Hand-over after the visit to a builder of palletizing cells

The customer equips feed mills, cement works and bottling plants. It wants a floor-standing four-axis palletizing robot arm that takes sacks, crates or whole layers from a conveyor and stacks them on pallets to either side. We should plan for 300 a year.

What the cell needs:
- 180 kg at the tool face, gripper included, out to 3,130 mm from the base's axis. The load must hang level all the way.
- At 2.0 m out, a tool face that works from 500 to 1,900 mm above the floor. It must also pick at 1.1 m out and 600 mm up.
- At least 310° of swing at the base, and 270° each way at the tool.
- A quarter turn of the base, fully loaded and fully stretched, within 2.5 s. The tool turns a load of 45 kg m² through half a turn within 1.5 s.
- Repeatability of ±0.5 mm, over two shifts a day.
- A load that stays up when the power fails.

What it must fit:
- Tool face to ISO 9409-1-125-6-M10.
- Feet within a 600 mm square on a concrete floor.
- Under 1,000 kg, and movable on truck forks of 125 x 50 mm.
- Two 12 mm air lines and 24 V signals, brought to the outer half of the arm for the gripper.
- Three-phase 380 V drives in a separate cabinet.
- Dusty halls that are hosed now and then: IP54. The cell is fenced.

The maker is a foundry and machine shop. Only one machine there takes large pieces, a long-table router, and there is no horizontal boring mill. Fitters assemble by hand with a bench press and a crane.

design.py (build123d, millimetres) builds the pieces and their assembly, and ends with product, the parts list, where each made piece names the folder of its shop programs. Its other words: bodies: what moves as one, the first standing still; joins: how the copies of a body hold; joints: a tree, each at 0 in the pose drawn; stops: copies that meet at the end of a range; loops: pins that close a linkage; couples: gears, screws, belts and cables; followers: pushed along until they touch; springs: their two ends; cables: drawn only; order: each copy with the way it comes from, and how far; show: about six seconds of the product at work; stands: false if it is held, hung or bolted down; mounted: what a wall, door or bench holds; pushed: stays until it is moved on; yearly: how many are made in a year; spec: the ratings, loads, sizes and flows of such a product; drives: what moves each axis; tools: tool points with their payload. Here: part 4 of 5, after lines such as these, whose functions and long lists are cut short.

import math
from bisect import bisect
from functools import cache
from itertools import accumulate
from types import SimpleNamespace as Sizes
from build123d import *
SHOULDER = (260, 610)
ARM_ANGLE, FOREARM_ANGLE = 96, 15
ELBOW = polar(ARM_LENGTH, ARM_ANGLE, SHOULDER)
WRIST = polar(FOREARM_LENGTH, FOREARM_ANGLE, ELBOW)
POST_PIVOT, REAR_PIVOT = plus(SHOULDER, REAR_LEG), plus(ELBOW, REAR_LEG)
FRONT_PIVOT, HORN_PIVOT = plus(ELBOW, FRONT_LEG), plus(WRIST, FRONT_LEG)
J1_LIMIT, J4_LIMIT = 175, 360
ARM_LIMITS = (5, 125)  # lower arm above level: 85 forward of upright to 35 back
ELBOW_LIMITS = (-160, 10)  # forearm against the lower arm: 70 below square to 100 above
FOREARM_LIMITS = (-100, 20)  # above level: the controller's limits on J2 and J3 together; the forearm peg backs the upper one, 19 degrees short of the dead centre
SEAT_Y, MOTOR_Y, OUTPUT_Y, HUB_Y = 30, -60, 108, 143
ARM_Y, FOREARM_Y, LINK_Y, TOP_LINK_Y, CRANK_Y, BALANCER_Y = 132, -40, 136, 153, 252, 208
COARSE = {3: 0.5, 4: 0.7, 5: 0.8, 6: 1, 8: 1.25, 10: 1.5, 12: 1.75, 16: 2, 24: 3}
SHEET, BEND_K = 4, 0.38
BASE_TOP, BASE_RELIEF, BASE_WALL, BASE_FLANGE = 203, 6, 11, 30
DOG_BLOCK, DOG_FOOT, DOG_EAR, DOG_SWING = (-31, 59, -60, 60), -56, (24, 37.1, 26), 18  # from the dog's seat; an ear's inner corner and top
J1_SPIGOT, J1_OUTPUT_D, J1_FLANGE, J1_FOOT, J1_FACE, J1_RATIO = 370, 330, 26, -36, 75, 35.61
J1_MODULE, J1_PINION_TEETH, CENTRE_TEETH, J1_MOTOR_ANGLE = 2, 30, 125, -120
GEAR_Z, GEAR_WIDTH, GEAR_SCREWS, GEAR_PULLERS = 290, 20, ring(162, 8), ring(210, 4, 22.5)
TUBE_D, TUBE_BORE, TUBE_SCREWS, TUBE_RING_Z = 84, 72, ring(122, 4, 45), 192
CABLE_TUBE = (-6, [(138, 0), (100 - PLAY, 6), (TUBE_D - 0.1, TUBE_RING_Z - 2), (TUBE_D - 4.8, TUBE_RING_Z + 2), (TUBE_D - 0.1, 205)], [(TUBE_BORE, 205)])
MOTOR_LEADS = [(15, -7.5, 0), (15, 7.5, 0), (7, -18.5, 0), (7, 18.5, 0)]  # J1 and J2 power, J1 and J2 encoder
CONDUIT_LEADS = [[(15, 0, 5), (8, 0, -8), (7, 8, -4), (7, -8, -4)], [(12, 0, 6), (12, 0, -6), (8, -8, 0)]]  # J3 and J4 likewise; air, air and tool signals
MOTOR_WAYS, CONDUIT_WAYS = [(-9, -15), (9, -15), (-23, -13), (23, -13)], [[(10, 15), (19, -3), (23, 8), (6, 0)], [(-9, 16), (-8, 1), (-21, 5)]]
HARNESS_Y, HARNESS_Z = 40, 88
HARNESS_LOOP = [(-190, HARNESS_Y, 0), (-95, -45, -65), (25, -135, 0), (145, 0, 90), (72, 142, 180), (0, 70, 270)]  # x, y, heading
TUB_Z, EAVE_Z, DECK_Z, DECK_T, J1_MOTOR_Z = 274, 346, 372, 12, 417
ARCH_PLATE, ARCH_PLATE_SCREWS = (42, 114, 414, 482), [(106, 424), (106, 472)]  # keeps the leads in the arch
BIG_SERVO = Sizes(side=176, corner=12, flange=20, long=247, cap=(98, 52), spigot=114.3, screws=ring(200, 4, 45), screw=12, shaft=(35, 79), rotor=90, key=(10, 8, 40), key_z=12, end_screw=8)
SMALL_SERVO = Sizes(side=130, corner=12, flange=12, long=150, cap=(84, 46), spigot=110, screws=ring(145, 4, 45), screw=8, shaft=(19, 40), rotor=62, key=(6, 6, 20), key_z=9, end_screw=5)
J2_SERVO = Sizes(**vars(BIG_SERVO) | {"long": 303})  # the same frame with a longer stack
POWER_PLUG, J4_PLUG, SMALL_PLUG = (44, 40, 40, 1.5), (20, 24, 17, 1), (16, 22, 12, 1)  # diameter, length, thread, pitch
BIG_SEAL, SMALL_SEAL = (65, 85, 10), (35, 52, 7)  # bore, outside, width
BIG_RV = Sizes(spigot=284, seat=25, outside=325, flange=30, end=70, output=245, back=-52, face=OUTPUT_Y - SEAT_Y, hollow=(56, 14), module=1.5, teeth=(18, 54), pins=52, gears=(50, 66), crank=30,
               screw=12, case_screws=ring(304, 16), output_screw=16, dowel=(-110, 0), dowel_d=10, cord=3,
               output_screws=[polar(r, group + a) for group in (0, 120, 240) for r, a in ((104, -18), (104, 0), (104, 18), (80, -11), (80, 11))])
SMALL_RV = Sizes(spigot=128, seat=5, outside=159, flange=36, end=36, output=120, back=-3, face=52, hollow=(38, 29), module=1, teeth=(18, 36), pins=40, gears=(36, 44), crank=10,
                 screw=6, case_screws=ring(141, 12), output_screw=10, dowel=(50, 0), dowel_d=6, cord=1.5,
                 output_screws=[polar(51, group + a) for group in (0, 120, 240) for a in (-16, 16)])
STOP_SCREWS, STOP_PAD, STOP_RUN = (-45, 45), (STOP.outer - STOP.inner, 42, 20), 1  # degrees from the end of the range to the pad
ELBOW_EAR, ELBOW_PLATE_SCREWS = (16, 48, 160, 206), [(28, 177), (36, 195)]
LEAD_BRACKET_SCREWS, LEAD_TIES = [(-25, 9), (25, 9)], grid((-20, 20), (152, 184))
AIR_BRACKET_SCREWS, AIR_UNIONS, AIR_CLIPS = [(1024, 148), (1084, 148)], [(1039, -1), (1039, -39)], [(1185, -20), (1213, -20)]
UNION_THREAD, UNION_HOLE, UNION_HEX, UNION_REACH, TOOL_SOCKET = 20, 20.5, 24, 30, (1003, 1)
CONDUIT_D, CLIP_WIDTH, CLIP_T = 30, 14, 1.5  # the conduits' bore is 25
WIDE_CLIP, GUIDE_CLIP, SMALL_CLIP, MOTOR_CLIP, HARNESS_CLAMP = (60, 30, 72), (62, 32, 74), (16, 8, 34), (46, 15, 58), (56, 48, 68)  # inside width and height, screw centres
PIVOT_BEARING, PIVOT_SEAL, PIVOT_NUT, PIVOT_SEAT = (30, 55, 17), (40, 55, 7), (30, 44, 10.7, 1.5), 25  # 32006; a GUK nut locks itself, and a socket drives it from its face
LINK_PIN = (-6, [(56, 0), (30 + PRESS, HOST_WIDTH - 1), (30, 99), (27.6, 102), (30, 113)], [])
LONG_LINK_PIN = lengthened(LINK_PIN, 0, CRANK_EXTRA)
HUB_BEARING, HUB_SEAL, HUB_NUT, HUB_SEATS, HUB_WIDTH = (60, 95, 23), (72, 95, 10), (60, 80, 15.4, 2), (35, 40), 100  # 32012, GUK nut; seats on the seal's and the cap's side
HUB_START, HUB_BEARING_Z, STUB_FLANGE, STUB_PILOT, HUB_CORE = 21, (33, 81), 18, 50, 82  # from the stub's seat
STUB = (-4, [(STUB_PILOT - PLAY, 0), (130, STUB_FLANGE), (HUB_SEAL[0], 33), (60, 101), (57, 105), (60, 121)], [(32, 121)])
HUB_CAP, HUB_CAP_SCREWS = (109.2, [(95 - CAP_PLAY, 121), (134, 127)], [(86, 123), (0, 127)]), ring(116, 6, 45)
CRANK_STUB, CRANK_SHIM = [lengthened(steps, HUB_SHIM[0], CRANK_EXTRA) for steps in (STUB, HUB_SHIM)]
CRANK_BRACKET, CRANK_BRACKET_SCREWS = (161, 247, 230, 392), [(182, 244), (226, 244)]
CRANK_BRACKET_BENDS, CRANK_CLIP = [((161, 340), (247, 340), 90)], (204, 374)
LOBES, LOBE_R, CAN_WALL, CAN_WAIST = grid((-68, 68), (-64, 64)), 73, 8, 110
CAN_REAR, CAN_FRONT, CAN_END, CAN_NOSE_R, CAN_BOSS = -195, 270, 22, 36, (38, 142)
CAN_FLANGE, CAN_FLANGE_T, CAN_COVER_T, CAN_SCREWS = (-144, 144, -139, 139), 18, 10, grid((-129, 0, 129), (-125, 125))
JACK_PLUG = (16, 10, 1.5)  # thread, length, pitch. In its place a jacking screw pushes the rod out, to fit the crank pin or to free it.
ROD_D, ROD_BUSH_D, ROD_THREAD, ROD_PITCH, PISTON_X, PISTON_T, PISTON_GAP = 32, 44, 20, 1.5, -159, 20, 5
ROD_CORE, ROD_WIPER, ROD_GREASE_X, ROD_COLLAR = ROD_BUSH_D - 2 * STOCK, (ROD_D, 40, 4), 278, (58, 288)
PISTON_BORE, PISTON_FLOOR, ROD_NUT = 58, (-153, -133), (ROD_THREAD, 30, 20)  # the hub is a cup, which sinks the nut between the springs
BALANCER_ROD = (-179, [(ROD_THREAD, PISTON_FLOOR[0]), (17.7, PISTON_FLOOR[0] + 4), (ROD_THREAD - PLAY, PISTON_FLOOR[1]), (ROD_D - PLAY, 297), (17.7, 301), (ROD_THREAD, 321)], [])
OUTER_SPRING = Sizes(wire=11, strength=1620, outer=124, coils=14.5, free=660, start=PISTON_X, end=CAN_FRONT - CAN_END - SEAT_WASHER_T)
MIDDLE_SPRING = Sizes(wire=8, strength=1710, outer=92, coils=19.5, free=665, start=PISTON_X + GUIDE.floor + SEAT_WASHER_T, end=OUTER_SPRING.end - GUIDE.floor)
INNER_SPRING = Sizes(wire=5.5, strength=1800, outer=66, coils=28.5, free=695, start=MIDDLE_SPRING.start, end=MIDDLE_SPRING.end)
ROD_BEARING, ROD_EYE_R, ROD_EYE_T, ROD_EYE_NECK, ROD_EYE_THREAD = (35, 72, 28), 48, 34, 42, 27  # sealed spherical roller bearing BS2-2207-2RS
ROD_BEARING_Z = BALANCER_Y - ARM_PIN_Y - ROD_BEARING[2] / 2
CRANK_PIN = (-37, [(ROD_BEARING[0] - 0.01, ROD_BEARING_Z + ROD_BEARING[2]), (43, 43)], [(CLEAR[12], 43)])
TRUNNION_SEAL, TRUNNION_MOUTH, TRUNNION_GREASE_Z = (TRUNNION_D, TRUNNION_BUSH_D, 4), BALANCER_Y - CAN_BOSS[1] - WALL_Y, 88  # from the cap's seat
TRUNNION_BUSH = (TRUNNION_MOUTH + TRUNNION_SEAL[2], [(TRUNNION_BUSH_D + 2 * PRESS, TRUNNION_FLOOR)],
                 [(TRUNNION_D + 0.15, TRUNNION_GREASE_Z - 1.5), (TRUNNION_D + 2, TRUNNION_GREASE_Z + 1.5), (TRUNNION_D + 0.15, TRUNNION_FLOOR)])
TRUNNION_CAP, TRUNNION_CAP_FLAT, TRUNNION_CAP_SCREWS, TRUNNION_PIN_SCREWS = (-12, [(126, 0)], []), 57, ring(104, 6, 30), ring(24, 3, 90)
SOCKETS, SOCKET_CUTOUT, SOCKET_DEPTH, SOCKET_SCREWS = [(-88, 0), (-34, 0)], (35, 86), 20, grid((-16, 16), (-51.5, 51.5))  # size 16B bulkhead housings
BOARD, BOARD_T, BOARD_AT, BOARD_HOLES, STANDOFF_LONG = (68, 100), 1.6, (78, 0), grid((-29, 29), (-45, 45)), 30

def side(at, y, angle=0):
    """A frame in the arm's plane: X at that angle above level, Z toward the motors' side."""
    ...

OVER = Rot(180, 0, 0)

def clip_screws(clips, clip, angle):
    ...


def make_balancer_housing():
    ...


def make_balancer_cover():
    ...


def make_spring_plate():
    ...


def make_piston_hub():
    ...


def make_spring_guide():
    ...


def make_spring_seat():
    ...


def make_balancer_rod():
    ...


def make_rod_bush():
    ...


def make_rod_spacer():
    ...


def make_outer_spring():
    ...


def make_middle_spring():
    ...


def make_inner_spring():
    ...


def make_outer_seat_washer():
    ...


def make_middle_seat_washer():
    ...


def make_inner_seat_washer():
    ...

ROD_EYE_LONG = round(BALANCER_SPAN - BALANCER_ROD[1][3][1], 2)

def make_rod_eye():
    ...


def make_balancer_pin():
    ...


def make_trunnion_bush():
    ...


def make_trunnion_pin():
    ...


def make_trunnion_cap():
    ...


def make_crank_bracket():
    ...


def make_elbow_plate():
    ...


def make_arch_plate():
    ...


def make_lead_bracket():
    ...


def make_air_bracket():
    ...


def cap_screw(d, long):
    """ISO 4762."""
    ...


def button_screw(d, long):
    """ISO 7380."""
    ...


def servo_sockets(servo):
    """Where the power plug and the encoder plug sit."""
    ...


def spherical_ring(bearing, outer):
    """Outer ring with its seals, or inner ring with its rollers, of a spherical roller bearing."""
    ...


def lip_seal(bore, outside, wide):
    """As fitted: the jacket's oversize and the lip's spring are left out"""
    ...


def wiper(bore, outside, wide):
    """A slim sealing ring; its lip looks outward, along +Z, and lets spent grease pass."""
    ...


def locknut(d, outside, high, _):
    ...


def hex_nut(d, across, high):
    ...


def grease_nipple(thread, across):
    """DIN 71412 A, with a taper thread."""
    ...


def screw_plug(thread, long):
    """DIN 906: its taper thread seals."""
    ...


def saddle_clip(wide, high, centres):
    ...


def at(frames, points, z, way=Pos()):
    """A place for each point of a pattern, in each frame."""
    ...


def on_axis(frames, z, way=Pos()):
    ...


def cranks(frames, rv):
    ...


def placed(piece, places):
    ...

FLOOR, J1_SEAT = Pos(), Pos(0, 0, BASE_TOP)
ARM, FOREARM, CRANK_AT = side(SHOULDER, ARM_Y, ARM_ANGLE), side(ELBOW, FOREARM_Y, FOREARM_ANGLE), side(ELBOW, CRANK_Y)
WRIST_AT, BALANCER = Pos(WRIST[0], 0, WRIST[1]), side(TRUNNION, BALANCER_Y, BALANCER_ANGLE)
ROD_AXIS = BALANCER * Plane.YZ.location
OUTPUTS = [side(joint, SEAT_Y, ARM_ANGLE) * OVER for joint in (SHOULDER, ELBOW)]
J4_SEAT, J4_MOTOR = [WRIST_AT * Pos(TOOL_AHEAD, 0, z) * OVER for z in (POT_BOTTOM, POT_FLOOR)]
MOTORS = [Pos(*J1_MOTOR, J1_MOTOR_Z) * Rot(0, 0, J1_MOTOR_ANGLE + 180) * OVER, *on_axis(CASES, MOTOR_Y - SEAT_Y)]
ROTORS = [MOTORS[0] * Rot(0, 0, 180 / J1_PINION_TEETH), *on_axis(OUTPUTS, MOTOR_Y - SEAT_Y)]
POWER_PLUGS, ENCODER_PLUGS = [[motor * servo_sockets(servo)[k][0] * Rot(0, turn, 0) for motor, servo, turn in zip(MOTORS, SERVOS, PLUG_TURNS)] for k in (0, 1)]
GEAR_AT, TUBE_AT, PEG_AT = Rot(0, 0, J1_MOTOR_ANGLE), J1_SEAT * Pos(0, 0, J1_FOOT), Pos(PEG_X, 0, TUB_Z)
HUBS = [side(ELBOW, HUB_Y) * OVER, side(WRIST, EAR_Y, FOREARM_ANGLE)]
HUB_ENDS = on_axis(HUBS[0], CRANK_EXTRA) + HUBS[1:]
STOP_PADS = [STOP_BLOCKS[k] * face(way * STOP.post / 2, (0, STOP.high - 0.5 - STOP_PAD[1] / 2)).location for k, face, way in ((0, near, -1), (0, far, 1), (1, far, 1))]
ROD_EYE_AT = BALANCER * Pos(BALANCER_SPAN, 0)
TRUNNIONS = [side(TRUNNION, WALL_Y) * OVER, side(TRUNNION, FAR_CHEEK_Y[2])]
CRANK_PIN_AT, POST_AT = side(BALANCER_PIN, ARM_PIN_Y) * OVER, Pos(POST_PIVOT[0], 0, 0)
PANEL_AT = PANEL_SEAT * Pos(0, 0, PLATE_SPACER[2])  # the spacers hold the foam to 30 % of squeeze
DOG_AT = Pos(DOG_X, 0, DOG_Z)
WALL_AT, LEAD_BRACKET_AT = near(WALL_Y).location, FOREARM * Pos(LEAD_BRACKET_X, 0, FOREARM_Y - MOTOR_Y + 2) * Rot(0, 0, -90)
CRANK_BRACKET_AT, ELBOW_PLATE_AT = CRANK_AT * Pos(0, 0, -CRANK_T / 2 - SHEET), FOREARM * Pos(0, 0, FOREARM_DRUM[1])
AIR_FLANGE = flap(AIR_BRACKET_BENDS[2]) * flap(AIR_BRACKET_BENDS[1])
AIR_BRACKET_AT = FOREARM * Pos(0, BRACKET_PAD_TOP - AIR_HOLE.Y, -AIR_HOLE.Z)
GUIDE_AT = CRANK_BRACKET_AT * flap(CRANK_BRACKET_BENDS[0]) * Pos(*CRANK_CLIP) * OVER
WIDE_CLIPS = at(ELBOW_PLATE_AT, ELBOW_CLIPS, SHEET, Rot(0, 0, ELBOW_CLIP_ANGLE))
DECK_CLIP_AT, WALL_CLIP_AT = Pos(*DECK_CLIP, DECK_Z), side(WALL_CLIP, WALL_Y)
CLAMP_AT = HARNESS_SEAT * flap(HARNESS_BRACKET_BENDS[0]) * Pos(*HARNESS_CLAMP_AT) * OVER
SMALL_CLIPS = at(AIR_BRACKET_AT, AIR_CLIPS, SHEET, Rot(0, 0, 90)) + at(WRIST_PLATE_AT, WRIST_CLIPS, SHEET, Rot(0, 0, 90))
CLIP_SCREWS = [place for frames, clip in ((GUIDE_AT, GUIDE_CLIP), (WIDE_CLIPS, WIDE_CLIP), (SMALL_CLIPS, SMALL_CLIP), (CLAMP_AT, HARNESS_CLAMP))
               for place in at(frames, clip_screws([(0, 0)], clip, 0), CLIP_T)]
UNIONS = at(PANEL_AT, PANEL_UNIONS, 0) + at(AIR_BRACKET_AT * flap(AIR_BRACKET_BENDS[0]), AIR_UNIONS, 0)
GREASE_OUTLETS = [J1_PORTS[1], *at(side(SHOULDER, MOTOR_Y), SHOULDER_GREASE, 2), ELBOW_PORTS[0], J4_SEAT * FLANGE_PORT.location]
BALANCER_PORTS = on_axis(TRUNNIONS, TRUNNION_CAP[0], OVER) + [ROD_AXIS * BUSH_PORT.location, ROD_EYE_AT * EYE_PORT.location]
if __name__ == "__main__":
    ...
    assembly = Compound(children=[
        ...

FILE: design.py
        *placed(lip_seal(*HUB_SEAL), on_axis(HUBS, HUB_BEARING_Z[0] - HUB_SEAL[2])),  # Hub seal
        *placed(locknut(*HUB_NUT), on_axis(HUB_ENDS, HUB_BEARING_Z[1] + HUB_BEARING[2])),  # Hub locknut
        *placed(button_screw(6, 16), at(HUB_ENDS, HUB_CAP_SCREWS, HUB_CAP[1][-1][1])),  # Hub cap screw

        BALANCER * make_balancer_housing(),  # Balancer housing-1
        ROD_AXIS * Pos(0, 0, CAN_REAR - CAN_COVER_T) * make_balancer_cover(),  # Balancer cover-1
        *placed(button_screw(8, 20), at(ROD_AXIS, CAN_SCREWS, CAN_REAR - CAN_COVER_T, OVER)),  # Balancer cover screw
        ROD_AXIS * Pos(0, 0, CAN_REAR - CAN_COVER_T) * OVER * screw_plug(*JACK_PLUG[:2]),  # Jack plug-1
        ROD_AXIS * make_rod_bush(),  # Rod bush-1
        ROD_AXIS * make_balancer_rod(),  # Balancer rod-1
        ROD_AXIS * Pos(0, 0, PISTON_X - PISTON_T) * make_spring_plate(),  # Spring plate-1
        *placed(make_spring_seat(), at(ROD_AXIS, LOBES, PISTON_X)),  # Spring seat
        ROD_AXIS * make_piston_hub(),  # Piston hub-1
        ROD_AXIS * Pos(0, 0, PISTON_FLOOR[0]) * OVER * hex_nut(*ROD_NUT),  # Rod nut-1
        *placed(make_outer_spring(), at(ROD_AXIS, LOBES, OUTER_SPRING.start)),  # Outer spring
        *placed(make_spring_guide(), at(ROD_AXIS, LOBES, CAN_FRONT - CAN_END, OVER) + at(ROD_AXIS, LOBES, PISTON_X)),  # Spring guide
        *placed(make_middle_spring(), at(ROD_AXIS, LOBES, MIDDLE_SPRING.start)),  # Middle spring
        *placed(make_inner_spring(), at(ROD_AXIS, LOBES, INNER_SPRING.start)),  # Inner spring
        *placed(make_outer_seat_washer(), at(ROD_AXIS, LOBES, OUTER_SPRING.end)),  # Outer seat washer
        *placed(make_middle_seat_washer(), at(ROD_AXIS, LOBES, MIDDLE_SPRING.end) + at(ROD_AXIS, LOBES, MIDDLE_SPRING.start, OVER)),  # Middle seat washer
        *placed(make_inner_seat_washer(), at(ROD_AXIS, LOBES, INNER_SPRING.end) + at(ROD_AXIS, LOBES, INNER_SPRING.start, OVER)),  # Inner seat washer
        ROD_AXIS * Pos(0, 0, ROD_COLLAR[1] - ROD_WIPER[2]) * wiper(*ROD_WIPER),  # Rod wiper-1
        ROD_EYE_AT * make_rod_eye(),  # Rod eye-1
        CRANK_PIN_AT * make_rod_spacer(),  # Rod spacer-1

        CRANK_PIN_AT * Pos(0, 0, ROD_BEARING_Z) * spherical_ring(ROD_BEARING, False),  # Rod bearing inner-1
        CRANK_PIN_AT * Pos(0, 0, ROD_BEARING_Z) * spherical_ring(ROD_BEARING, True),  # Rod bearing outer-1
        *placed(grease_nipple(6, 7), BALANCER_PORTS),  # Balancer nipple
        CRANK_PIN_AT * make_balancer_pin(),  # Balancer pin-1
        CRANK_PIN_AT * Pos(0, 0, CRANK_PIN[1][-1][1]) * cap_screw(12, 100),  # Balancer pin screw-1
        *placed(make_trunnion_bush(), TRUNNIONS),  # Trunnion bush
        *placed(wiper(*TRUNNION_SEAL), on_axis(TRUNNIONS, TRUNNION_BUSH[0], OVER)),  # Trunnion seal
        *placed(make_trunnion_pin(), TRUNNIONS),  # Trunnion pin
        *placed(make_trunnion_cap(), TRUNNIONS),  # Trunnion cap
        *placed(cap_screw(6, 16), at(TRUNNIONS, TRUNNION_CAP_SCREWS + TRUNNION_PIN_SCREWS, TRUNNION_CAP[0] + 7, OVER)),  # Trunnion screw

        CRANK_BRACKET_AT * make_crank_bracket(),  # Crank bracket-1
        *placed(cap_screw(8, 20), at(CRANK_BRACKET_AT, CRANK_BRACKET_SCREWS, 0, OVER)),  # Crank bracket screw
        ELBOW_PLATE_AT * make_elbow_plate(),  # Elbow plate-1
        WALL_AT * make_arch_plate(),  # Arch plate-1
        *placed(cap_screw(5, 12), at(WALL_AT, ARCH_PLATE_SCREWS, SHEET)),  # Arch plate screw
        LEAD_BRACKET_AT * make_lead_bracket(),  # Lead bracket-1
        *placed(cap_screw(5, 12), at(LEAD_BRACKET_AT, LEAD_BRACKET_SCREWS, SHEET)),  # Lead bracket screw
        AIR_BRACKET_AT * make_air_bracket(),  # Air bracket-1
        *placed(button_screw(6, 16), at(ELBOW_PLATE_AT, ELBOW_PLATE_SCREWS, SHEET) + at(AIR_BRACKET_AT * AIR_FLANGE, AIR_BRACKET_SCREWS, SHEET)),  # Bracket screw
        GUIDE_AT * saddle_clip(*GUIDE_CLIP),  # Conduit guide-1
        *placed(saddle_clip(*WIDE_CLIP), WIDE_CLIPS + [DECK_CLIP_AT]),  # Conduit clip
        *placed(cap_screw(4, 10), at(DECK_CLIP_AT, clip_screws([(0, 0)], WIDE_CLIP, 0), CLIP_T) + at(WALL_CLIP_AT, clip_screws([(0, 0)], MOTOR_CLIP, 0), CLIP_T)),  # Deck clip screw
        WALL_CLIP_AT * saddle_clip(*MOTOR_CLIP),  # Motor lead clip-1
        *placed(saddle_clip(*SMALL_CLIP), SMALL_CLIPS),  # Cable clip
        *placed(cap_screw(4, 6), CLIP_SCREWS),  # Clip screw
    ])


# ======== The product

BLUE, BLACK, GREY, MOTOR_GREY, DARK = "#2b7ffa paint", "#2d2d2f paint", "#55565a paint", "#3e3e40 paint", "blackened steel"
IRON, CAST_ALU, ALU, BRONZE = "ductile iron", "aluminium A356", "aluminium 6061-T6", "phosphor bronze"  # the foundry's T6 treatment of A356 has no step of its own
MILD, S355, C45, ALLOY, GEAR_STEEL = "mild steel S235", "structural steel S355", "steel C45", "alloy steel 42CrMo4", "case-hardening steel 16MnCr5"  # 42CrMo4 is bought quenched and tempered
SPRINGS, SEAT_WASHERS = [[f"{size} {kind}" for size in ("Outer", "Middle", "Inner")] for kind in ("spring", "seat washer")]
MADE = {
    (IRON, BLUE): ["Base", "Turret", "Lower arm"], (IRON, BLACK): ["Link post"], (CAST_ALU, BLUE): ["Forearm", "Wrist body"],
    (CAST_ALU, BLACK): ["Rear link", "Top link", "Bell crank", "Balancer housing"], (ALU, BLACK): ["Pivot cap"], (ALU, GREY): ["Hub cap"],
    (S355, BLACK): ["Fork pocket", "Pocket strap", "Crank bracket", "Elbow plate", "Air bracket", "Wrist plate", "Grommet keeper", "Arch plate", "Lead bracket", "Balancer cover"],
    (MILD, BLACK): ["Floor cover"], (MILD, BLUE): ["Wrist lid"],
    (S355, "zinc steel"): ["Connector plate", "Battery cover", "Spring plate", "Spring seat", "Harness bracket"], (C45, "zinc steel"): ["Zero pin"], (GEAR_STEEL, "steel"): ["J1 pinion", "Arm pinion", "Wrist pinion", "Centre gear"],
    (ALLOY, DARK): ["Link pin", "Long link pin", "Stub shaft", "Crank stub", "Balancer pin", "Trunnion pin", "Balancer rod", "Stop peg", "Dog pivot", "Stop dog", "Stop block", "Forearm peg"],
    (C45, DARK): ["Tool flange", "Cable tube", "Seal spacer", "Trunnion cap", "Rod eye", "Rod spacer", "Piston hub"], (C45, "steel"): ["Pivot shim", "Hub shim", "Crank shim"], (C45, BLUE): ["Dog block"],
    (BRONZE, "bronze"): ["Rod bush", "Trunnion bush"], ("spring steel", DARK): SPRINGS + SEAT_WASHERS,
    ("acetal (POM)", "white plastic"): ["Spring guide"], ("rubber NBR", "black rubber"): ["Harness grommet"], ("foam", "black rubber"): ["Plate gasket", "Battery gasket"], ("TPU", "#e6cf8f plastic"): ["Peg sleeve", "Stop pad"], ("FR4", "green"): ["Battery board"],
}
# Cap screws are class 12.9. All screws are set with medium threadlocker; the reducers' output faces, the cable tube's flange, the bearing caps
# and the floor cover get liquid gasket. Neither is a piece or a join here
SCREWS = {
    "Floor screw": "ISO7380 M5x12", "Plate screw": "ISO4762 M5x16", "Earth screw": "ISO4762 M5x12", "Socket screw": "ISO4762 M4x8", "Board screw": "ISO4762 M3x6", "Dog screw": "ISO4762 M10x55",
    "J1 case screw": "ISO4762 M12x45", "Tube screw": "ISO4762 M6x16", "Gear screw": "ISO4762 M8x20", "Turret screw": "ISO4762 M12x130", "Harness bracket screw": "ISO4762 M5x8", "Pocket screw": "ISO4762 M10x25",
    "J1 pinion screw": "ISO4762 M8x60", "Arm pinion screw": "ISO4762 M8x100", "Motor screw": "ISO4762 M12x40", "Case screw": "ISO4762 M12x55", "Output screw": "ISO4762 M16x60", "Stop screw": "ISO4762 M12x45",
    "J4 pinion screw": "ISO4762 M5x35", "J4 motor screw": "ISO4762 M8x30", "J4 case screw": "ISO4762 M6x40", "Flange screw": "ISO4762 M10x30", "Lid screw": "ISO7380 M4x10", "Wrist plate screw": "ISO4762 M5x12",
    "Post screw": "ISO4762 M12x45", "Pivot cap screw": "ISO7380 M5x20", "Stub screw": "ISO4762 M10x25", "Hub cap screw": "ISO7380 M6x16", "Balancer cover screw": "ISO7380 M8x20",
    "Balancer pin screw": "ISO4762 M12x100", "Trunnion screw": "ISO4762 M6x16", "Crank bracket screw": "ISO4762 M8x20", "Bracket screw": "ISO7380 M6x16", "Clip screw": "ISO4762 M4x6",
    "Deck clip screw": "ISO4762 M4x10", "Dog block screw": "ISO4762 M12x60", "Earth nut": "ISO4032 M5", "Battery cover screw": "ISO4762 M5x12", "Arch plate screw": "ISO4762 M5x12", "Lead bracket screw": "ISO4762 M5x12",
}
SCREW_FINISH = {"J1 case screw": BLUE, "Wrist plate screw": "zinc steel", "Clip screw": "zinc steel", "Socket screw": "zinc steel", "Earth screw": "zinc steel", "Earth nut": "zinc steel"}
UP, DOWN, NEAR, FAR, BACK, AHEAD = (0, 0, 1), (0, 0, -1), (0, -1, 0), (0, 1, 0), (-1, 0, 0), (1, 0, 0)


def threads(points, d, z, depth, pitch=None, male=False):
    return [{"male": male, "d": d, "pitch": pitch or COARSE[d], "from": [*p, z], "to": [*p, z + depth]} for p in points]


def bought(name, grams, finish="steel", material="steel", tapped=()):
    return {"bought": name, "grams": grams, "finish": finish, "material": material, **({"threads": tapped} if tapped else {})}


def seal(sizes, rubber="NBR", kind="rotary shaft seal"):
    return bought("{} {} {} x {} x {}".format(kind, rubber, *sizes), round(sizes[1] * sizes[2] / 25), "black rubber", f"rubber {rubber}")


def output_threads(rv):
    return threads(rv.output_screws, rv.output_screw, rv.face, -1.25 * rv.output_screw - 9)


def socket_threads(servo):
    return [plug_thread(plug, place, male=True) for place, plug in servo_sockets(servo)]


def plug_thread(plug, place=Pos(), male=False):
    d, _, thread, pitch = plug
    return {"male": male, "d": thread, "pitch": pitch, "from": spot(place, 0, -d / 2 - 3, 0), "to": spot(place, 0, -d / 2 + 2, 0)}


def shaft_thread(servo):
    return threads([(0, 0)], servo.end_screw, servo.shaft[1], -3 * servo.end_screw)


def end_thread(steps, pitch):
    (_, start), (d, end) = steps[1][-2:]
    return threads([(0, 0)], d, start, end - start, pitch, True)


def each(name, first, last=None):
    return [f"{name}-{k}" for k in range(first, (last or first) + 1)]


def nth(k, *names, **sets):
    """The k-th copy of each name, and the k-th set of each name=count."""
    return [f"{name}-{k}" for name in names] + [copy for name, count in sets.items() for copy in each(name.replace("_", " "), (k - 1) * count + 1, k * count)]


def spot(frame, *point):
    return [round(v, 2) for v in (frame * Pos(*point)).position]


def heading(frame, *way):
    return [round(v, 4) for v in (frame * Pos(*way)).position - frame.position]


MIDDLE = [(0, 0)]
SERVO = "AC servo motor 180 frame 5.5 kW 35 N m, 3500 rpm at most, with 24 V brake, safety-rated absolute encoder and thermal protector"
STRONG_SERVO = "AC servo motor 180 frame 7.5 kW 48 N m, 3500 rpm at most, with 24 V brake, safety-rated absolute encoder and thermal protector"
J4_SERVO = "AC servo motor 130 frame 1.5 kW 6 N m, 4500 rpm at most, with 24 V brake, absolute encoder and thermal protector"
J1_REDUCER, ARM_REDUCER, J4_REDUCER = "hollow cycloidal reducer RV-320C", "cycloidal reducer RV-500N", "cycloidal reducer RV-42N"
PIECES = {name: {"folder": name.lower().replace(" ", "_"), "material": material, "finish": finish} for (material, finish), names in MADE.items() for name in names}
PIECES |= {name: {"bought": size, "finish": SCREW_FINISH.get(name, DARK)} for name, size in SCREWS.items()}
PIECES |= {
    "Servo stator": bought(SERVO, 18500, MOTOR_GREY, tapped=socket_threads(BIG_SERVO)), "Servo rotor": bought(SERVO, 7000, tapped=shaft_thread(BIG_SERVO)),
    "Servo brake": bought(SERVO, 2200), "Servo encoder": bought(SERVO, 300, "black plastic"),
    "J2 servo stator": bought(STRONG_SERVO, 23500, MOTOR_GREY, tapped=socket_threads(J2_SERVO)), "J2 servo rotor": bought(STRONG_SERVO, 9500, tapped=shaft_thread(J2_SERVO)),
    "J2 servo brake": bought(STRONG_SERVO, 2200), "J2 servo encoder": bought(STRONG_SERVO, 300, "black plastic"),
    "J4 servo stator": bought(J4_SERVO, 5600, MOTOR_GREY, tapped=socket_threads(SMALL_SERVO)), "J4 servo rotor": bought(J4_SERVO, 1700, tapped=shaft_thread(SMALL_SERVO)),
    "J4 servo brake": bought(J4_SERVO, 1000), "J4 servo encoder": bought(J4_SERVO, 200, "black plastic"),
    "J1 reducer case": bought(J1_REDUCER, 24000, BLUE), "J1 reducer output": bought(J1_REDUCER, 51000, tapped=threads(TUBE_SCREWS, 6, J1_FOOT, 14)),
    "J1 reducer input": bought(J1_REDUCER, 4500, tapped=threads(GEAR_SCREWS, 8, GEAR_Z - BASE_TOP, -11)),
    "Arm reducer case": bought(ARM_REDUCER, 15000, DARK), "Arm reducer output": bought(ARM_REDUCER, 38500, tapped=output_threads(BIG_RV)), "Arm reducer gear": bought(ARM_REDUCER, 1200),
    "J4 reducer case": bought(J4_REDUCER, 2200, BLUE), "J4 reducer output": bought(J4_REDUCER, 3800, tapped=output_threads(SMALL_RV)), "J4 reducer gear": bought(J4_REDUCER, 100),
    "Gear bearing inner": bought("sealed ball bearing 6820-2RS C3 100 x 125 x 13", 150), "Gear bearing outer": bought("sealed ball bearing 6820-2RS C3 100 x 125 x 13", 160),
    "Pivot bearing cone": bought("tapered roller bearing 32006 30 x 55 x 17", 115), "Pivot bearing cup": bought("tapered roller bearing 32006 30 x 55 x 17", 55),
    "Hub bearing cone": bought("tapered roller bearing 32012 60 x 95 x 23", 400), "Hub bearing cup": bought("tapered roller bearing 32012 60 x 95 x 23", 190),
    "Rod bearing inner": bought("sealed spherical roller bearing BS2-2207-2RS 35 x 72 x 28", 320), "Rod bearing outer": bought("sealed spherical roller bearing BS2-2207-2RS 35 x 72 x 28", 200),
    "Motor seal": seal(BIG_SEAL, "FKM"), "J4 seal": seal(SMALL_SEAL, "FKM"), "Pivot seal": seal(PIVOT_SEAL), "Hub seal": seal(HUB_SEAL),
    "Trunnion seal": seal(TRUNNION_SEAL, kind="shaft seal, type G,"), "Rod wiper": seal(ROD_WIPER, kind="rod wiper lip seal"),
    "J1 O-ring": {"bought": "ORING 360x3"}, "Arm O-ring": {"bought": "ORING 275x3"}, "Tube O-ring": {"bought": "ORING 78x3"}, "J4 O-ring": {"bought": "ORING 124x1.5"},
    "Pivot locknut": bought("nylon-insert slotted locknut GUK M30x1.5", 55, tapped=threads(MIDDLE, PIVOT_NUT[0], 0, *PIVOT_NUT[2:])),
    "Hub locknut": bought("nylon-insert slotted locknut GUK M60x2", 220, tapped=threads(MIDDLE, HUB_NUT[0], 0, *HUB_NUT[2:])),
    "Rod nut": bought("all-metal prevailing-torque locknut ISO 10513 M20x1.5 class 10", 65, tapped=threads(MIDDLE, ROD_THREAD, 0, ROD_NUT[2], ROD_PITCH)),
    "Jack plug": bought("taper screw plug DIN 906 M16x1.5", 12, DARK, tapped=threads(MIDDLE, JACK_PLUG[0], 0, -JACK_PLUG[1], JACK_PLUG[2], True)),
    "Dowel": {"bought": "ISO2338 10x24"}, "Flange dowel": {"bought": "ISO2338 6x16"}, "Post dowel": bought("hardened dowel pin ISO 8734 16 m6 x 40", 62),
    "Motor key": bought("parallel key DIN 6885 A 10 x 8 x 40", 24), "J4 key": bought("parallel key DIN 6885 A 6 x 6 x 20", 5),
    "Eyebolt": bought("eyebolt DIN 580 M16", 280, "zinc steel", tapped=threads(MIDDLE, 16, 0, -26, male=True)),
    "Grease nipple": bought("grease nipple DIN 71412 M10x1", 8, "zinc steel", tapped=threads(MIDDLE, 10, 0, -5.5, 1, True)),
    "Balancer nipple": bought("grease nipple DIN 71412 M6x1", 3, DARK, tapped=threads(MIDDLE, 6, 0, -5.5, 1, True)),
    "Grease plug": bought("taper screw plug DIN 906 M10x1", 4, DARK, tapped=threads(MIDDLE, 10, 0, -8, 1, True)),
    "Power socket": bought("heavy-duty connector 16B, motor power and brakes, contacts for 6 mm2, 40 A lasting and 80 A for 3 s, 690 V", 330, "light grey paint", "aluminium"),
    "Signal socket": bought("heavy-duty connector 16B, 72 poles, encoders and tool signals", 310, "light grey paint", "aluminium"),
    "Power plug": bought("keyed angled motor plug, 3 phases, earth and brake, 70 A", 150, "black plastic", "aluminium", [plug_thread(POWER_PLUG)]),
    "Small plug": bought("keyed angled encoder plug M12, 8 poles, 2 A 30 V", 20, "black plastic", "PA6", [plug_thread(SMALL_PLUG)]),
    "J4 power plug": bought("keyed angled motor plug M17, 3 phases, earth and brake, 14 A 630 V", 50, "black plastic", "zinc", [plug_thread(J4_PLUG)]),
    "Tool socket": bought("keyed round bulkhead socket, 26 poles, 2 A 60 V", 45, "chrome", "brass", threads(MIDDLE, UNION_THREAD, 0, 20, 1, True)),
    "Tube bushing": bought("push-in polyamide cable bushing for a 72 bore", 18, "black plastic", "PA6"),
    "Harness clamp": bought("rubber-lined saddle clip 56 x 48", 35, "zinc steel"), "Motor lead clip": bought("rubber-lined saddle clip 46 x 15", 18, "zinc steel"),
    "Standoff": bought("hexagon standoff M3 x 30 male-female", 6, "brass", "brass", threads(MIDDLE, 3, 0, -SHEET, male=True) + threads(MIDDLE, 3, STANDOFF_LONG, -8)),
    "Air union": bought("push-in bulkhead union for 12 mm air tube", 55, "chrome", "brass", threads(MIDDLE, UNION_THREAD, 0, 18, 1, True)),
    "Union nut": bought("bulkhead nut M20x1", 7, "chrome", "brass", threads(MIDDLE, UNION_THREAD, 0, 5, 1)),
    "Conduit clip": bought("twin saddle clip 2 x 30", 24, "zinc steel"), "Conduit guide": bought("twin saddle clip 2 x 31", 25, "zinc steel"), "Cable clip": bought("twin saddle clip DIN 72573 2 x 8", 9, "zinc steel"),
    "Earth lug": bought("earth ring lug M5, 6 mm2", 3, "zinc steel", "copper"), "Grommet": bought("slit rubber grommet 8 x 16", 2, "grey rubber", "rubber NBR"),
    "Toothed washer": bought("toothed lock washer DIN 6798 A M5", 0.3, "zinc steel"), "Plate spacer": bought("spacer ring 5.3 x 8 x 2.8", 0.5, "zinc steel"),
    "Bonded washer": bought("bonded washer M8 8.7 x 14 x 1", 0.6, "zinc steel"), "J4 bonded washer": bought("bonded washer M5 5.7 x 10 x 1", 0.3, "zinc steel"),
}
PIECES["Balancer rod"]["threads"] = threads(MIDDLE, ROD_THREAD, BALANCER_ROD[0], PISTON_FLOOR[0] - BALANCER_ROD[0], ROD_PITCH, True) + end_thread(BALANCER_ROD, ROD_PITCH)
PIECES["Link pin"]["threads"], PIECES["Long link pin"]["threads"] = [end_thread(steps, PIVOT_NUT[3]) for steps in (LINK_PIN, LONG_LINK_PIN)]
PIECES["Stub shaft"]["threads"], PIECES["Crank stub"]["threads"] = [end_thread(steps, HUB_NUT[3]) for steps in (STUB, CRANK_STUB)]
PIECES["Rod eye"]["threads"] = [{"male": False, "d": ROD_THREAD, "pitch": ROD_PITCH, "from": [-ROD_EYE_LONG, 0, 0], "to": [ROD_EYE_THREAD - ROD_EYE_LONG, 0, 0]}]


# ---- What moves as one
PINS = {1: "Link pin-1", 2: "Long link pin-1", 3: "Long link pin-2", 4: "Link pin-2"}
STUB_SHAFTS, HUB_SHIMS = {1: "Crank stub-1", 2: "Stub shaft-1"}, {1: "Crank shim-1", 2: "Hub shim-1"}


def pin_side(k):
    return [PINS[k]] + nth(k, "Seal spacer", "Pivot shim", "Pivot locknut", Pivot_bearing_cone=2)


def eye_side(k):
    return nth(k, "Pivot cap", "Pivot seal", Pivot_bearing_cup=2, Pivot_cap_screw=4)


def stub_side(k):
    return [STUB_SHAFTS[k], HUB_SHIMS[k]] + nth(k, "Hub locknut", Hub_bearing_cone=2, Stub_screw=8)


def hub_side(k):
    return nth(k, "Hub cap", "Hub seal", Hub_bearing_cup=2, Hub_cap_screw=6)


def servo_parts(k, *parts):
    """Those parts of the motor of axis k."""
    return [{1: f"Servo {part}-1", 3: f"Servo {part}-2"}.get(k, f"J{k} servo {part}-1") for part in parts]


def motor_side(k):
    return servo_parts(k, "stator", "brake", "encoder") + nth(k, "Motor seal", "Power plug", "Small plug", "Grease plug", Motor_screw=4)


PADS = {1: each("Stop pad", 1, 2), 2: ["Stop pad-3"]}


def case_side(k):
    return nth(k, "Arm reducer case", "Arm O-ring", "Stop block", Case_screw=16, Stop_screw=2) + PADS[k]


REDUCER_GEARS = {"J2": each("Arm reducer gear", 1, 3), "J3": each("Arm reducer gear", 4, 6), "J4": each("J4 reducer gear", 1, 3)}
BODIES = {
    "base": ["Base-1"],
    "stop dog": ["Stop dog-1"],
    "turret": nth(1, "Turret", "J1 reducer output", "Cable tube", "Tube O-ring", "Harness grommet", "Tube bushing", "Motor lead clip", "Gear bearing outer", "Stop peg", "Peg sleeve", "Zero pin", "Link post", "Dowel", "Grease nipple", "Arch plate",
                  Tube_screw=4, Turret_screw=18, Fork_pocket=2, Pocket_strap=4, Pocket_screw=8, Post_screw=4, Post_dowel=2, Trunnion_pin=2, Trunnion_cap=2, Trunnion_screw=18, Deck_clip_screw=4, Balancer_nipple=2, Arch_plate_screw=2)
    + ["Eyebolt-5", "Conduit clip-3"] + motor_side(1) + motor_side(2) + case_side(1) + pin_side(1),
    "lower arm": nth(1, "Lower arm", "Balancer pin", "Balancer pin screw", "Rod bearing inner", "Rod spacer", Arm_reducer_output=2, Output_screw=30) + each("Dowel", 2, 3) + each("Grease nipple", 2, 3) + stub_side(1),
    "forearm": nth(1, "Forearm", "Elbow plate", "Air bracket", "Tool socket", "Forearm peg", "Lead bracket", Lead_bracket_screw=2, Bracket_screw=4, Cable_clip=2) + nth(2, Air_union=2, Union_nut=2) + each("Conduit clip", 1, 2) + each("Clip screw", 3, 10)
    + ["Peg sleeve-2", "Union nut-5", "Grease plug-5"] + motor_side(3) + case_side(2) + hub_side(2),
    "wrist": nth(1, "Wrist body", "J4 servo stator", "J4 servo brake", "J4 servo encoder", "J4 seal", "J4 reducer case", "J4 O-ring", "Wrist lid", "Wrist plate", "Grommet keeper", J4_motor_screw=4, J4_case_screw=12, Lid_screw=4,
                 Wrist_plate_screw=4, Grommet=2) + ["J4 power plug-1", "Small plug-4", "Grease nipple-4"] + each("Cable clip", 3, 4) + each("Clip screw", 11, 14) + stub_side(2) + pin_side(4),
    "flange": nth(1, "Tool flange", "J4 reducer output", "Flange dowel", Flange_screw=6) + ["Grease plug-4"],
    "crank": nth(1, "Bell crank", "Crank bracket", "Conduit guide", Crank_bracket_screw=2, Clip_screw=2) + hub_side(1) + pin_side(2) + pin_side(3),
    "rear link": ["Rear link-1"] + eye_side(1) + eye_side(2),
    "top link": ["Top link-1"] + eye_side(3) + eye_side(4),
    "balancer": nth(1, "Balancer housing", "Balancer cover", "Rod bush", "Rod wiper", "Jack plug", Balancer_cover_screw=6, Trunnion_bush=2, Trunnion_seal=2, Outer_spring=4, Middle_spring=4, Inner_spring=4, Spring_guide=4,
                    Outer_seat_washer=4, Middle_seat_washer=4, Inner_seat_washer=4) + ["Balancer nipple-3"],
    "balancer rod": nth(1, "Balancer rod", "Spring plate", "Piston hub", "Rod nut", "Rod eye", "Rod bearing outer", Spring_seat=4) + nth(2, Spring_guide=4, Middle_seat_washer=4, Inner_seat_washer=4) + ["Balancer nipple-4"],
    "centre gear": nth(1, "Centre gear", "J1 reducer input", "Gear bearing inner", Gear_screw=8),
    "J1 rotor": nth(1, "Servo rotor", "Motor key", "Bonded washer", "J1 pinion", "J1 pinion screw"),
    "J2 rotor": servo_parts(2, "rotor") + nth(2, "Motor key", "Bonded washer") + nth(1, "Arm pinion", "Arm pinion screw"),
    "J3 rotor": servo_parts(3, "rotor") + nth(3, "Motor key", "Bonded washer") + nth(2, "Arm pinion", "Arm pinion screw"),
    "J4 rotor": nth(1, "J4 servo rotor", "J4 key", "Wrist pinion", "J4 bonded washer", "J4 pinion screw"),
    **{f"{joint} gear {k}": [copy] for joint, copies in REDUCER_GEARS.items() for k, copy in enumerate(copies, 1)},
}


# ---- Joints
def hinge(name, on, moves, frame, limits=None):
    return {"name": name, "type": "hinge", "on": on, "moves": moves, "at": spot(frame, 0, 0, 0), "axis": heading(frame, 0, 0, 1), **({"range": list(limits)} if limits else {})}


FOREARM_SWING = (FOREARM_LIMITS[0] - FOREARM_ANGLE, FOREARM_LIMITS[1] + STOP_RUN - FOREARM_ANGLE)
JOINTS = [
    hinge("J1", "base", "turret", J1_SEAT, (-J1_LIMIT, J1_LIMIT)),
    hinge("J2", "turret", "lower arm", side(SHOULDER, SEAT_Y), [a - ARM_ANGLE for a in ARM_LIMITS]),
    hinge("J3", "lower arm", "forearm", side(ELBOW, SEAT_Y), [a + ARM_ANGLE - FOREARM_ANGLE for a in ELBOW_LIMITS]),
    hinge("wrist pivot", "forearm", "wrist", side(WRIST, FOREARM_Y)),
    hinge("J4", "wrist", "flange", J4_SEAT, (-J4_LIMIT, J4_LIMIT)),
    hinge("crank pivot", "lower arm", "crank", side(ELBOW, CRANK_Y)),
    hinge("post pivot", "turret", "rear link", side(POST_PIVOT, LINK_Y)),
    hinge("front pivot", "crank", "top link", side(FRONT_PIVOT, TOP_LINK_Y), FOREARM_SWING),  # turns by the sum of J2 and J3
    hinge("trunnions", "turret", "balancer", BALANCER),
    {"name": "balancer stroke", "type": "slide", "on": "balancer", "moves": "balancer rod", "at": spot(BALANCER, CAN_FRONT, 0, 0), "axis": heading(BALANCER, 1, 0, 0)},
    hinge("dog pivot", "base", "stop dog", DOG_AT, (-DOG_SWING, DOG_SWING)),
    hinge("centre gear", "turret", "centre gear", J1_SEAT),
    hinge("J1 rotor", "turret", "J1 rotor", MOTORS[0] * OVER),
    hinge("J2 rotor", "turret", "J2 rotor", MOTORS[1] * OVER),
    hinge("J3 rotor", "forearm", "J3 rotor", MOTORS[2] * OVER),
    hinge("J4 rotor", "wrist", "J4 rotor", J4_MOTOR),
    *[hinge(f"{joint} gear {k}", carrier, f"{joint} gear {k}", frame * way) for joint, carrier, seat, rv, way in
      (("J2", "lower arm", OUTPUTS[0], BIG_RV, OVER), ("J3", "lower arm", OUTPUTS[1], BIG_RV, OVER), ("J4", "flange", J4_SEAT, SMALL_RV, Pos())) for k, frame in enumerate(cranks([seat], rv), 1)],
]


def reducer_couples(joint, rv, way, output, pinion_copy):
    """Each crankshaft turns once for each pin of the case; the motor's pinion drives all three."""
    mesh = lambda copy: {"between": [copy, output], "unit": True} if output else {"between": [copy, pinion_copy], "planet": True}
    return [{"follows": f"{joint} gear {k}", "drive": joint, "ratio": -way * rv.pins, **mesh(copy)} for k, copy in enumerate(REDUCER_GEARS[joint], 1)] + [
        {"follows": f"{joint} rotor", "drive": joint, "ratio": way * (1 + rv.pins * rv.teeth[1] / rv.teeth[0]), "between": [pinion_copy, REDUCER_GEARS[joint][0]], "planet": True}]


COUPLES = [
    {"follows": "centre gear", "drive": "J1", "ratio": J1_RATIO - 1, "between": ["J1 reducer input-1", "J1 reducer output-1"], "unit": True},  # against the turret, which turns the same way
    {"follows": "J1 rotor", "drive": "centre gear", "ratio": -CENTRE_TEETH / J1_PINION_TEETH, "between": ["J1 pinion-1", "Centre gear-1"]},
    *reducer_couples("J2", BIG_RV, 1, "Arm reducer output-1", "Arm pinion-1"),
    *reducer_couples("J3", BIG_RV, -1, None, "Arm pinion-2"),  # here the case turns and the output stands; the crankshafts are named with the pinion, not the cycloid discs
    *reducer_couples("J4", SMALL_RV, 1, "J4 reducer output-1", "Wrist pinion-1"),
]


# ---- Order of assembly
def put(way, travel, *steps):
    """One step for each copy or list of copies, all from the same side."""
    return [{"put": [step] if isinstance(step, str) else step, "from": list(way), "travel": travel} for step in steps]


def group(name, first, *steps):
    return [{"group": name, "steps": [{"put": [first] if isinstance(first, str) else first}, *sum(steps, [])]}]


def against(way):
    return [-v for v in way]


def keyed_motor(name, parts, key, gear, ring, screw, frame):
    return group(name, parts, put(heading(frame, 1, 0, 0), 30, key), put(heading(frame, 0, 0, 1), 160, gear, ring, screw))


def big_motor(k, gear, screw):
    motor = MOTORS[k - 1]
    return (keyed_motor(f"J{k} motor", servo_parts(k, "stator", "rotor", "brake", "encoder"), f"Motor key-{k}", gear, f"Bonded washer-{k}", screw, ROTORS[k - 1])
            + put(heading(motor, 0, 0, -1), 420, f"Motor seal-{k}", f"@J{k} motor", nth(k, Motor_screw=4)))


def plugged(k):
    return put(heading(MOTORS[k - 1], 0, 1, 0), 25, nth(k, "Power plug", "Small plug"))


def arm_reducer(k):
    pads = [put(heading(place, 0, 0, 1), 30, pad) for pad, place in zip(PADS[k], STOP_PADS[2 * k - 2:])]
    return (group(f"J{k + 1} reducer", nth(k, "Arm reducer case", "Arm reducer output", Arm_reducer_gear=3), put(NEAR, 60, f"Arm O-ring-{k}"))
            + group(f"J{k + 1} stop", f"Stop block-{k}", *pads)
            + put(FAR, 450, f"@J{k + 1} reducer", nth(k, Case_screw=16), f"Dowel-{k + 1}", f"@J{k + 1} stop", nth(k, Stop_screw=2)) + put(NEAR, 300, f"Grease plug-{k + 1}"))


def bearing_pair(kind, k, sealed_side):
    """On the bench: both cups, and the inner cone, which the seal keeps in. Shim and outer cone follow over the shaft."""
    return put(sealed_side, 120, nth(2 * k - 1, f"{kind} bearing cup", f"{kind} bearing cone"), f"{kind} seal-{k}") + put(against(sealed_side), 120, f"{kind} bearing cup-{2 * k}")


def pressed_pin(k, head_side):
    """On the bench, with the bare casting's boss backed up under the press."""
    return put(head_side, 180, PINS[k]) + put(against(head_side), 80, f"Seal spacer-{k}")


def closed_eye(k, way):
    return put(way, 60, f"Pivot shim-{k}", f"Pivot bearing cone-{2 * k}", f"Pivot locknut-{k}", f"Pivot cap-{k}", nth(k, Pivot_cap_screw=4))


def closed_hub(k, way):
    return put(way, 110, HUB_SHIMS[k], f"Hub bearing cone-{2 * k}", f"Hub locknut-{k}", f"Hub cap-{k}", nth(k, Hub_cap_screw=6))


ROD_WAY, ALONG_FOREARM = heading(BALANCER, 1, 0, 0), heading(FOREARM, 1, 0, 0)
ORDER = [
    *group("J1 reducer", nth(1, "J1 reducer case", "J1 reducer output", "J1 reducer input"), put(DOWN, 230, "J1 O-ring-1", "Cable tube-1", each("Tube screw", 1, 4), "Tube bushing-1"),
           put(UP, 120, "Centre gear-1", each("Gear screw", 1, 8), nth(1, "Gear bearing inner", "Gear bearing outer"), "Tube O-ring-1", "Dowel-1")),
    *group("stop peg", "Stop peg-1", put(UP, 120, "Peg sleeve-1")),
    *group("turret", "Turret-1", put(DOWN, 120, "@stop peg", "Zero pin-1"), put(UP, 60, nth(1, "Grease nipple", "Grease plug", Post_dowel=2))),
    # The harness is made up and tested on the connector plate, with all its plugs; they pass the J1 tube one by one, the largest first.
    *group("harness clamp", "Harness bracket-1", put(UP, 60, "Harness clamp-1", each("Clip screw", 15, 16))),
    *group("connector plate", "Connector plate-1",
           put(AHEAD, 60, each("Air union", 1, 2), "Earth lug-1", "Toothed washer-1", "Earth screw-1", each("Standoff", 1, 4), "Battery board-1", each("Board screw", 1, 4), "@harness clamp", each("Harness bracket screw", 1, 2)),
           put(BACK, 70, "Earth nut-1", each("Union nut", 1, 2), nth(1, "Power socket", "Signal socket"), each("Socket screw", 1, 8))),
    *group("pedestal", "Base-1", put(UP, 200, "@J1 reducer", each("J1 case screw", 1, 16), "Dog block-1", each("Dog block screw", 1, 4), "Stop dog-1", "Dog pivot-1", "Dog screw-1", each("Eyebolt", 1, 4), "@turret"),
           put(DOWN, 320, each("Turret screw", 1, 18)), put(BACK, 200, "Earth lug-2", "Toothed washer-2", "Earth screw-2", "Plate gasket-1", each("Plate spacer", 1, 6), "@connector plate", each("Plate screw", 1, 6)),
           put(DOWN, 60, "Floor cover-1", each("Floor screw", 1, 6))),
    {"put": ["@pedestal"]},
    *put(UP, 40, "Harness grommet-1"), *put(NEAR, 60, "Motor lead clip-1", each("Deck clip screw", 3, 4), "Arch plate-1", each("Arch plate screw", 1, 2)),
    *big_motor(1, "J1 pinion-1", "J1 pinion screw-1"), *plugged(1),
    *arm_reducer(1), *big_motor(2, "Arm pinion-1", "Arm pinion screw-1"), *plugged(2),
    *group("post", "Link post-1", pressed_pin(1, NEAR)),
    *put(UP, 260, "Eyebolt-5", "@post", each("Post screw", 1, 4)),
    *put(FAR, 400, "Lower arm-1", each("Output screw", 1, 15), each("Grease nipple", 2, 3)),
    *group("J4 reducer", nth(1, "J4 reducer case", "J4 reducer output", J4_reducer_gear=3), put(UP, 20, "J4 O-ring-1")),
    *keyed_motor("J4 motor", nth(1, "J4 servo stator", "J4 servo rotor", "J4 servo brake", "J4 servo encoder"), "J4 key-1", "Wrist pinion-1", "J4 bonded washer-1", "J4 pinion screw-1", J4_MOTOR),
    *group("wrist", "Wrist body-1", pressed_pin(4, NEAR), put(DOWN, 100, "@J4 reducer", each("J4 case screw", 1, 12), "Flange dowel-1", "Tool flange-1", each("Flange screw", 1, 6)),
           put(FAR, 30, "Grease nipple-4"), put(heading(GREASE_OUTLETS[-1], 0, 0, 1), 30, "Grease plug-4"),
           put(UP, 480, "J4 seal-1", "@J4 motor", each("J4 motor screw", 1, 4)), put(NEAR, 160, "Stub shaft-1", each("Stub screw", 9, 16))),
    *group("forearm", "Forearm-1", put(FAR, 120, "Forearm peg-1", "Peg sleeve-2"), arm_reducer(2), put(NEAR, 200, "Grease plug-5", "Lead bracket-1", each("Lead bracket screw", 1, 2)),
           big_motor(3, "Arm pinion-2", "Arm pinion screw-2"), bearing_pair("Hub", 2, FAR)),
    *put(NEAR, 200, "@forearm"), *put(FAR, 250, each("Output screw", 16, 30), "Crank stub-1", each("Stub screw", 1, 8), "@wrist"), *closed_hub(2, NEAR),
    *group("rear link", "Rear link-1", bearing_pair("Pivot", 1, NEAR), bearing_pair("Pivot", 2, FAR)),
    *group("top link", "Top link-1", bearing_pair("Pivot", 3, FAR), bearing_pair("Pivot", 4, NEAR)),
    *group("linkage", "Bell crank-1", pressed_pin(2, FAR), pressed_pin(3, FAR), bearing_pair("Hub", 1, NEAR), put(NEAR, 80, "@rear link", "@top link"), closed_eye(2, NEAR), closed_eye(3, NEAR)),
    # The linkage slides onto the crank's stub, which enters first, and then onto the pins of post and horn: nothing is pressed on the robot.
    *put(FAR, 250, "@linkage"), *closed_hub(1, FAR), *closed_eye(1, FAR), *closed_eye(4, FAR),
    *group("spring plate", "Spring plate-1", put(ROD_WAY, 30, each("Spring seat", 1, 4)), put(against(ROD_WAY), 60, "Piston hub-1")),
    *group("spring rod", "Rod eye-1", put(NEAR, 50, nth(1, "Rod bearing inner", "Rod bearing outer")), put(against(ROD_WAY), 50, "Balancer rod-1")),

    # The rod goes in from the front with its eye on. Through the open rear a press drives the plate down over the rod's tail, and a socket
    # tightens the nut through the hollow ram. The press is let off, the eye settles on the collar, and the cover goes on unloaded.
    *group("balancer", "Balancer housing-1", put(NEAR, 50, "Trunnion bush-1", "Trunnion seal-1"), put(FAR, 50, "Trunnion bush-2", "Trunnion seal-2"), put(ROD_WAY, 500, "Rod bush-1", "Rod wiper-1", "@spring rod"),
           put(against(ROD_WAY), 560, *[each(name, 1, 4) for name in ["Spring guide"] + SEAT_WASHERS + SPRINGS], *[each(name, 5, 8) for name in SEAT_WASHERS[1:] + ["Spring guide"]],
               "@spring plate", "Rod nut-1", "Balancer cover-1", each("Balancer cover screw", 1, 6)),
           put(heading(BALANCER, 0, 1, 0), 30, each("Balancer nipple", 3, 4))),
    *put(against(ROD_WAY), 600, "@balancer"), *put(DOWN, 80, "Rod spacer-1"),
    *put(NEAR, 130, "Trunnion pin-1", "Trunnion cap-1", each("Trunnion screw", 1, 9), "Balancer nipple-1"),
    *put(FAR, 130, "Trunnion pin-2", "Trunnion cap-2", each("Trunnion screw", 10, 18), "Balancer nipple-2"),
    # The jacking screw brings the eye 9 mm out to the pin; then the plug takes its place.
    *put(FAR, 130, "Balancer pin-1", "Balancer pin screw-1"), *put(against(ROD_WAY), 30, "Jack plug-1"),
    *put(FAR, 130, "Crank bracket-1", each("Crank bracket screw", 1, 2)), *put(UP, 40, ["Conduit guide-1", "Conduit clip-3"], nth(1, Clip_screw=2, Deck_clip_screw=2)),
    *group("air bracket", "Air bracket-1", put(against(ALONG_FOREARM), 50, each("Air union", 3, 4) + ["Tool socket-1"]), put(ALONG_FOREARM, 40, each("Union nut", 3, 5))),
    *put(heading(FOREARM, 0, 1, 0), 200, "@air bracket", each("Bracket screw", 3, 4)), *plugged(3),
    # The J4 plugs go in through the wrist's window, and are screwed on from above before the lid closes the pot.
    *[{"put": [plug], "path": [[-7, 0, 0], [0, -30, 0], [7, 0, 0], [0, -120, 0]]} for plug in ("Small plug-4", "J4 power plug-1")],
    *put(NEAR, 50, "Wrist plate-1", each("Wrist plate screw", 1, 2)),
    {"put": each("Grommet", 1, 2), "path": [[12, 0, 0], [0, -30, 0]]}, {"put": ["Grommet keeper-1"], "path": [[12, 0, 0], [0, -30, 0]]},
    *put(NEAR, 50, each("Wrist plate screw", 3, 4), "Elbow plate-1", each("Bracket screw", 1, 2), each("Conduit clip", 1, 2) + each("Cable clip", 1, 4), each("Clip screw", 3, 14)),
    *put(UP, 60, "Wrist lid-1", each("Lid screw", 1, 4)),
    *put(BACK, 60, "Battery gasket-1", each("Plate spacer", 7, 8), "Battery cover-1", each("Battery cover screw", 1, 2)),
    *[step for k, way in ((1, NEAR), (2, FAR)) for step in group(f"fork pocket {k}", f"Fork pocket-{k}", put(way, 20, nth(k, Pocket_strap=2))) + put(way, 200, f"@fork pocket {k}", nth(k, Pocket_screw=4))],
]


# ---- Harness. The cabinet (left out) holds the drives, the 24 V supplies and the two-channel stop circuit, which cuts the drives and drops the brakes.
# Its safety-rated monitoring of angle and speed at J1, J2 and J3 trips that circuit.
# Rail        Source                      Voltage, current               Reaches                    By
# Motors      one drive for each axis     3 x 380 V, 20 A (56 A peak)    J1, J3                     power socket, 4 x 6 mm2 in each 15 mm cable
#                                         3 x 380 V, 26 A (56 A peak)    J2                         power socket, 4 x 6 mm2 in the 15 mm cable
#                                         3 x 380 V, 5 A (13 A peak)     J4                         power socket, 4 x 1 mm2 in the 8 mm cable
# Brakes      brake output of each drive  24 V, 1.1 A (J4 0.6 A)         all four motors            a pair in each motor cable
# Encoders    feedback input of each      5 V, 0.15 A                    all four motors            signal socket, screened 7 mm cables
# Backup      fused cells on the board    3.6 V, 0.1 mA each             all four encoders          signal socket, a pair in each encoder cable
# Tool        the cabinet's 24 V in/out   24 V, 1.5 A                    gripper valves, sensors    signal socket, 26 cores in an 8 mm cable, tool socket
# Earth       power socket                                               plate, base, each motor    two earth screws, a core in each motor cable
# Air         two unions on the base      6 bar                          two unions on the forearm  12 mm tubes
# One conduit takes the J3 and J4 cables from the turret's deck to the elbow, the other the air tubes and the tool cable.
# Both are two-part slit conduits, which close round leads that have their plugs on.
def route(body, frame, *points):
    """Points (x, y, z), or (x, y, z, direction), in that frame."""
    return [(body, Vector(spot(frame, *p[:3])), Vector(heading(frame, *p[3])) if p[3:] else None) for p in points]


def cable(d, *routes, finish="#38383a rubber"):
    stops = sum(routes, [])
    ways = [way or (stops[k + 1][1] - p).normalized() + (p - stops[k - 1][1]).normalized() for k, (_, p, way) in enumerate(stops)]
    return {"d": d, "finish": finish, "through": [[body, list(p), [round(v, 3) for v in way.normalized()]] for (body, p, _), way in zip(stops, ways)]}


def from_socket(k, across, up):
    return route("base", PANEL_AT, (SOCKETS[k][0] + across, up, -SOCKET_DEPTH, DOWN))


def through_j1(x, y):
    """From the clamp in the base, round the loop and up the tube."""
    loop = [Pos(u, v, HARNESS_Z) * Rot(0, 0, angle) for u, v, angle in [(CLAMP_AT.position.X - CLIP_WIDTH / 2, HARNESS_Y, 0)] + HARNESS_LOOP]
    return (sum([route("base", frame, (0, x, y, AHEAD)) for frame in loop], [])
            + route("base", TUBE_AT, (x, y, CABLE_TUBE[0] - 3, UP)) + route("turret", FLOOR, (x, y, DECK_Z + 2, UP)))


def into_conduit(k, lead):
    (_, u, v), s = CONDUIT_LEADS[k][lead], CONDUIT_D / 2 * (1, -1)[k]
    return through_j1(*CONDUIT_WAYS[k][lead]) + route("turret", FLOOR, (12 + s + u, 80, 446 - v, (0.2, 1, 0))) + route("turret", DECK_CLIP_AT, (s + u, -CONDUIT_END, CONDUIT_D / 2 - v, FAR))


def past_wall_clip(lead):
    _, x, _ = MOTOR_LEADS[lead]
    return through_j1(*MOTOR_WAYS[lead]) + route("turret", WALL_CLIP_AT, *[(x, way * CLIP_WIDTH / 2, MOTOR_CLIP[1] / 2, FAR) for way in (-1, 1)])


def into_plug(body, place, plug):
    return route(body, place, (plug[1], 0, 0, BACK))


def conduit(k):
    """Clamped on the deck and on the forearm. It slides in the guide on the crank: the bight behind feeds the elbow loop as the forearm drops."""
    s, high = CONDUIT_D / 2 * (1, -1)[k], CONDUIT_D / 2
    return cable(CONDUIT_D, route("turret", DECK_CLIP_AT, (s, -CONDUIT_END, high, FAR), (s, CLIP_WIDTH / 2, high, FAR)), route("turret", FLOOR, (110 + s / 2, 365 - s, 430 - s / 2)),
                 route("lower arm", ARM, (0, -s, -195, (1, 0, 0.35)), (190, 24 - s, -66), (325, 112 - s, -45), (760, 113 - s, -42), (1020, 26 - s, -44), (1115, 10 - s, -150)),
                 route("crank", CRANK_AT, (5 + s, -30 - s / 2, -100, (0.5, 1, -0.5)), (160 + s, 75 - s, -205), (CRANK_CLIP[0] + s, 235, -215)),
                 route("crank", GUIDE_AT, (s, 30, high + 1, NEAR), (s, -20, high + 1, NEAR)), route("crank", CRANK_AT, *CONDUIT_LOOPS[k]),
                 route("forearm", WIDE_CLIPS[0], (s, 16, high, NEAR), (s, -34, high, NEAR)))


def from_conduit(k, across, high):
    return route("forearm", WIDE_CLIPS[0], (CONDUIT_D / 2 * (1, -1)[k] + across, -34, CONDUIT_D / 2 + high, NEAR))


CLIPPED = SHEET + SMALL_CLIP[1] / 2
CONDUIT_END = 16  # beyond the deck's clip
CONDUIT_LOOPS = [[(175, 362, 227), (10, 342, 364)], [(160, 396, 217), (-10, 370, 350)]]
CABLES = [
    conduit(0), conduit(1),
    # J1 and J2: power with brake, and encoder
    cable(15, from_socket(0, 0, -22), past_wall_clip(0), route("turret", FLOOR, (42, -44, 612), (92, -112, 606, (0, -1, -0.3))), into_plug("turret", POWER_PLUGS[0], POWER_PLUG)),
    cable(15, from_socket(0, -4, -5), past_wall_clip(1), route("turret", FLOOR, (58, -58, 558, (0.6, -0.8, 0)), (104, -175, 505), (150, -272, 470)), into_plug("turret", POWER_PLUGS[1], POWER_PLUG)),
    cable(7, from_socket(1, 6, -22), past_wall_clip(2), route("turret", FLOOR, (0, -22, 600), (24, -70, 672)), into_plug("turret", ENCODER_PLUGS[0], SMALL_PLUG)),
    cable(7, from_socket(1, -8, -28), past_wall_clip(3), route("turret", FLOOR, (62, -42, 538, (0.6, -0.8, 0)), (112, -160, 528), (140, -300, 500), (185, -378, 500)),
          into_plug("turret", ENCODER_PLUGS[1], SMALL_PLUG)),
    # J3, J4, air and tool signals: from the connector plate into the conduits
    *[cable(CONDUIT_LEADS[0][lead][0], from_socket(*socket), into_conduit(0, lead)) for lead, socket in enumerate(((0, 0, 30), (0, 0, 12), (1, -8, 8), (1, 0, -4)))],
    *[cable(12, route("base", UNIONS[lead], (0, 0, -UNION_REACH, DOWN)), into_conduit(1, lead)) for lead in (0, 1)],
    cable(8, from_socket(1, 4, 22), into_conduit(1, 2)),
    # J3
    cable(15, from_conduit(0, 0, 5), route("forearm", FOREARM, (140, 105, 120), (144, -30, 174, (-0.1, -1, 0.25)), (100, -118, 188)), into_plug("forearm", POWER_PLUGS[2], POWER_PLUG)),
    cable(7, from_conduit(0, 7, 0), route("forearm", FOREARM, (136, 95, 140), (118, 0, 252), (70, -58, 290)), into_plug("forearm", ENCODER_PLUGS[2], SMALL_PLUG)),
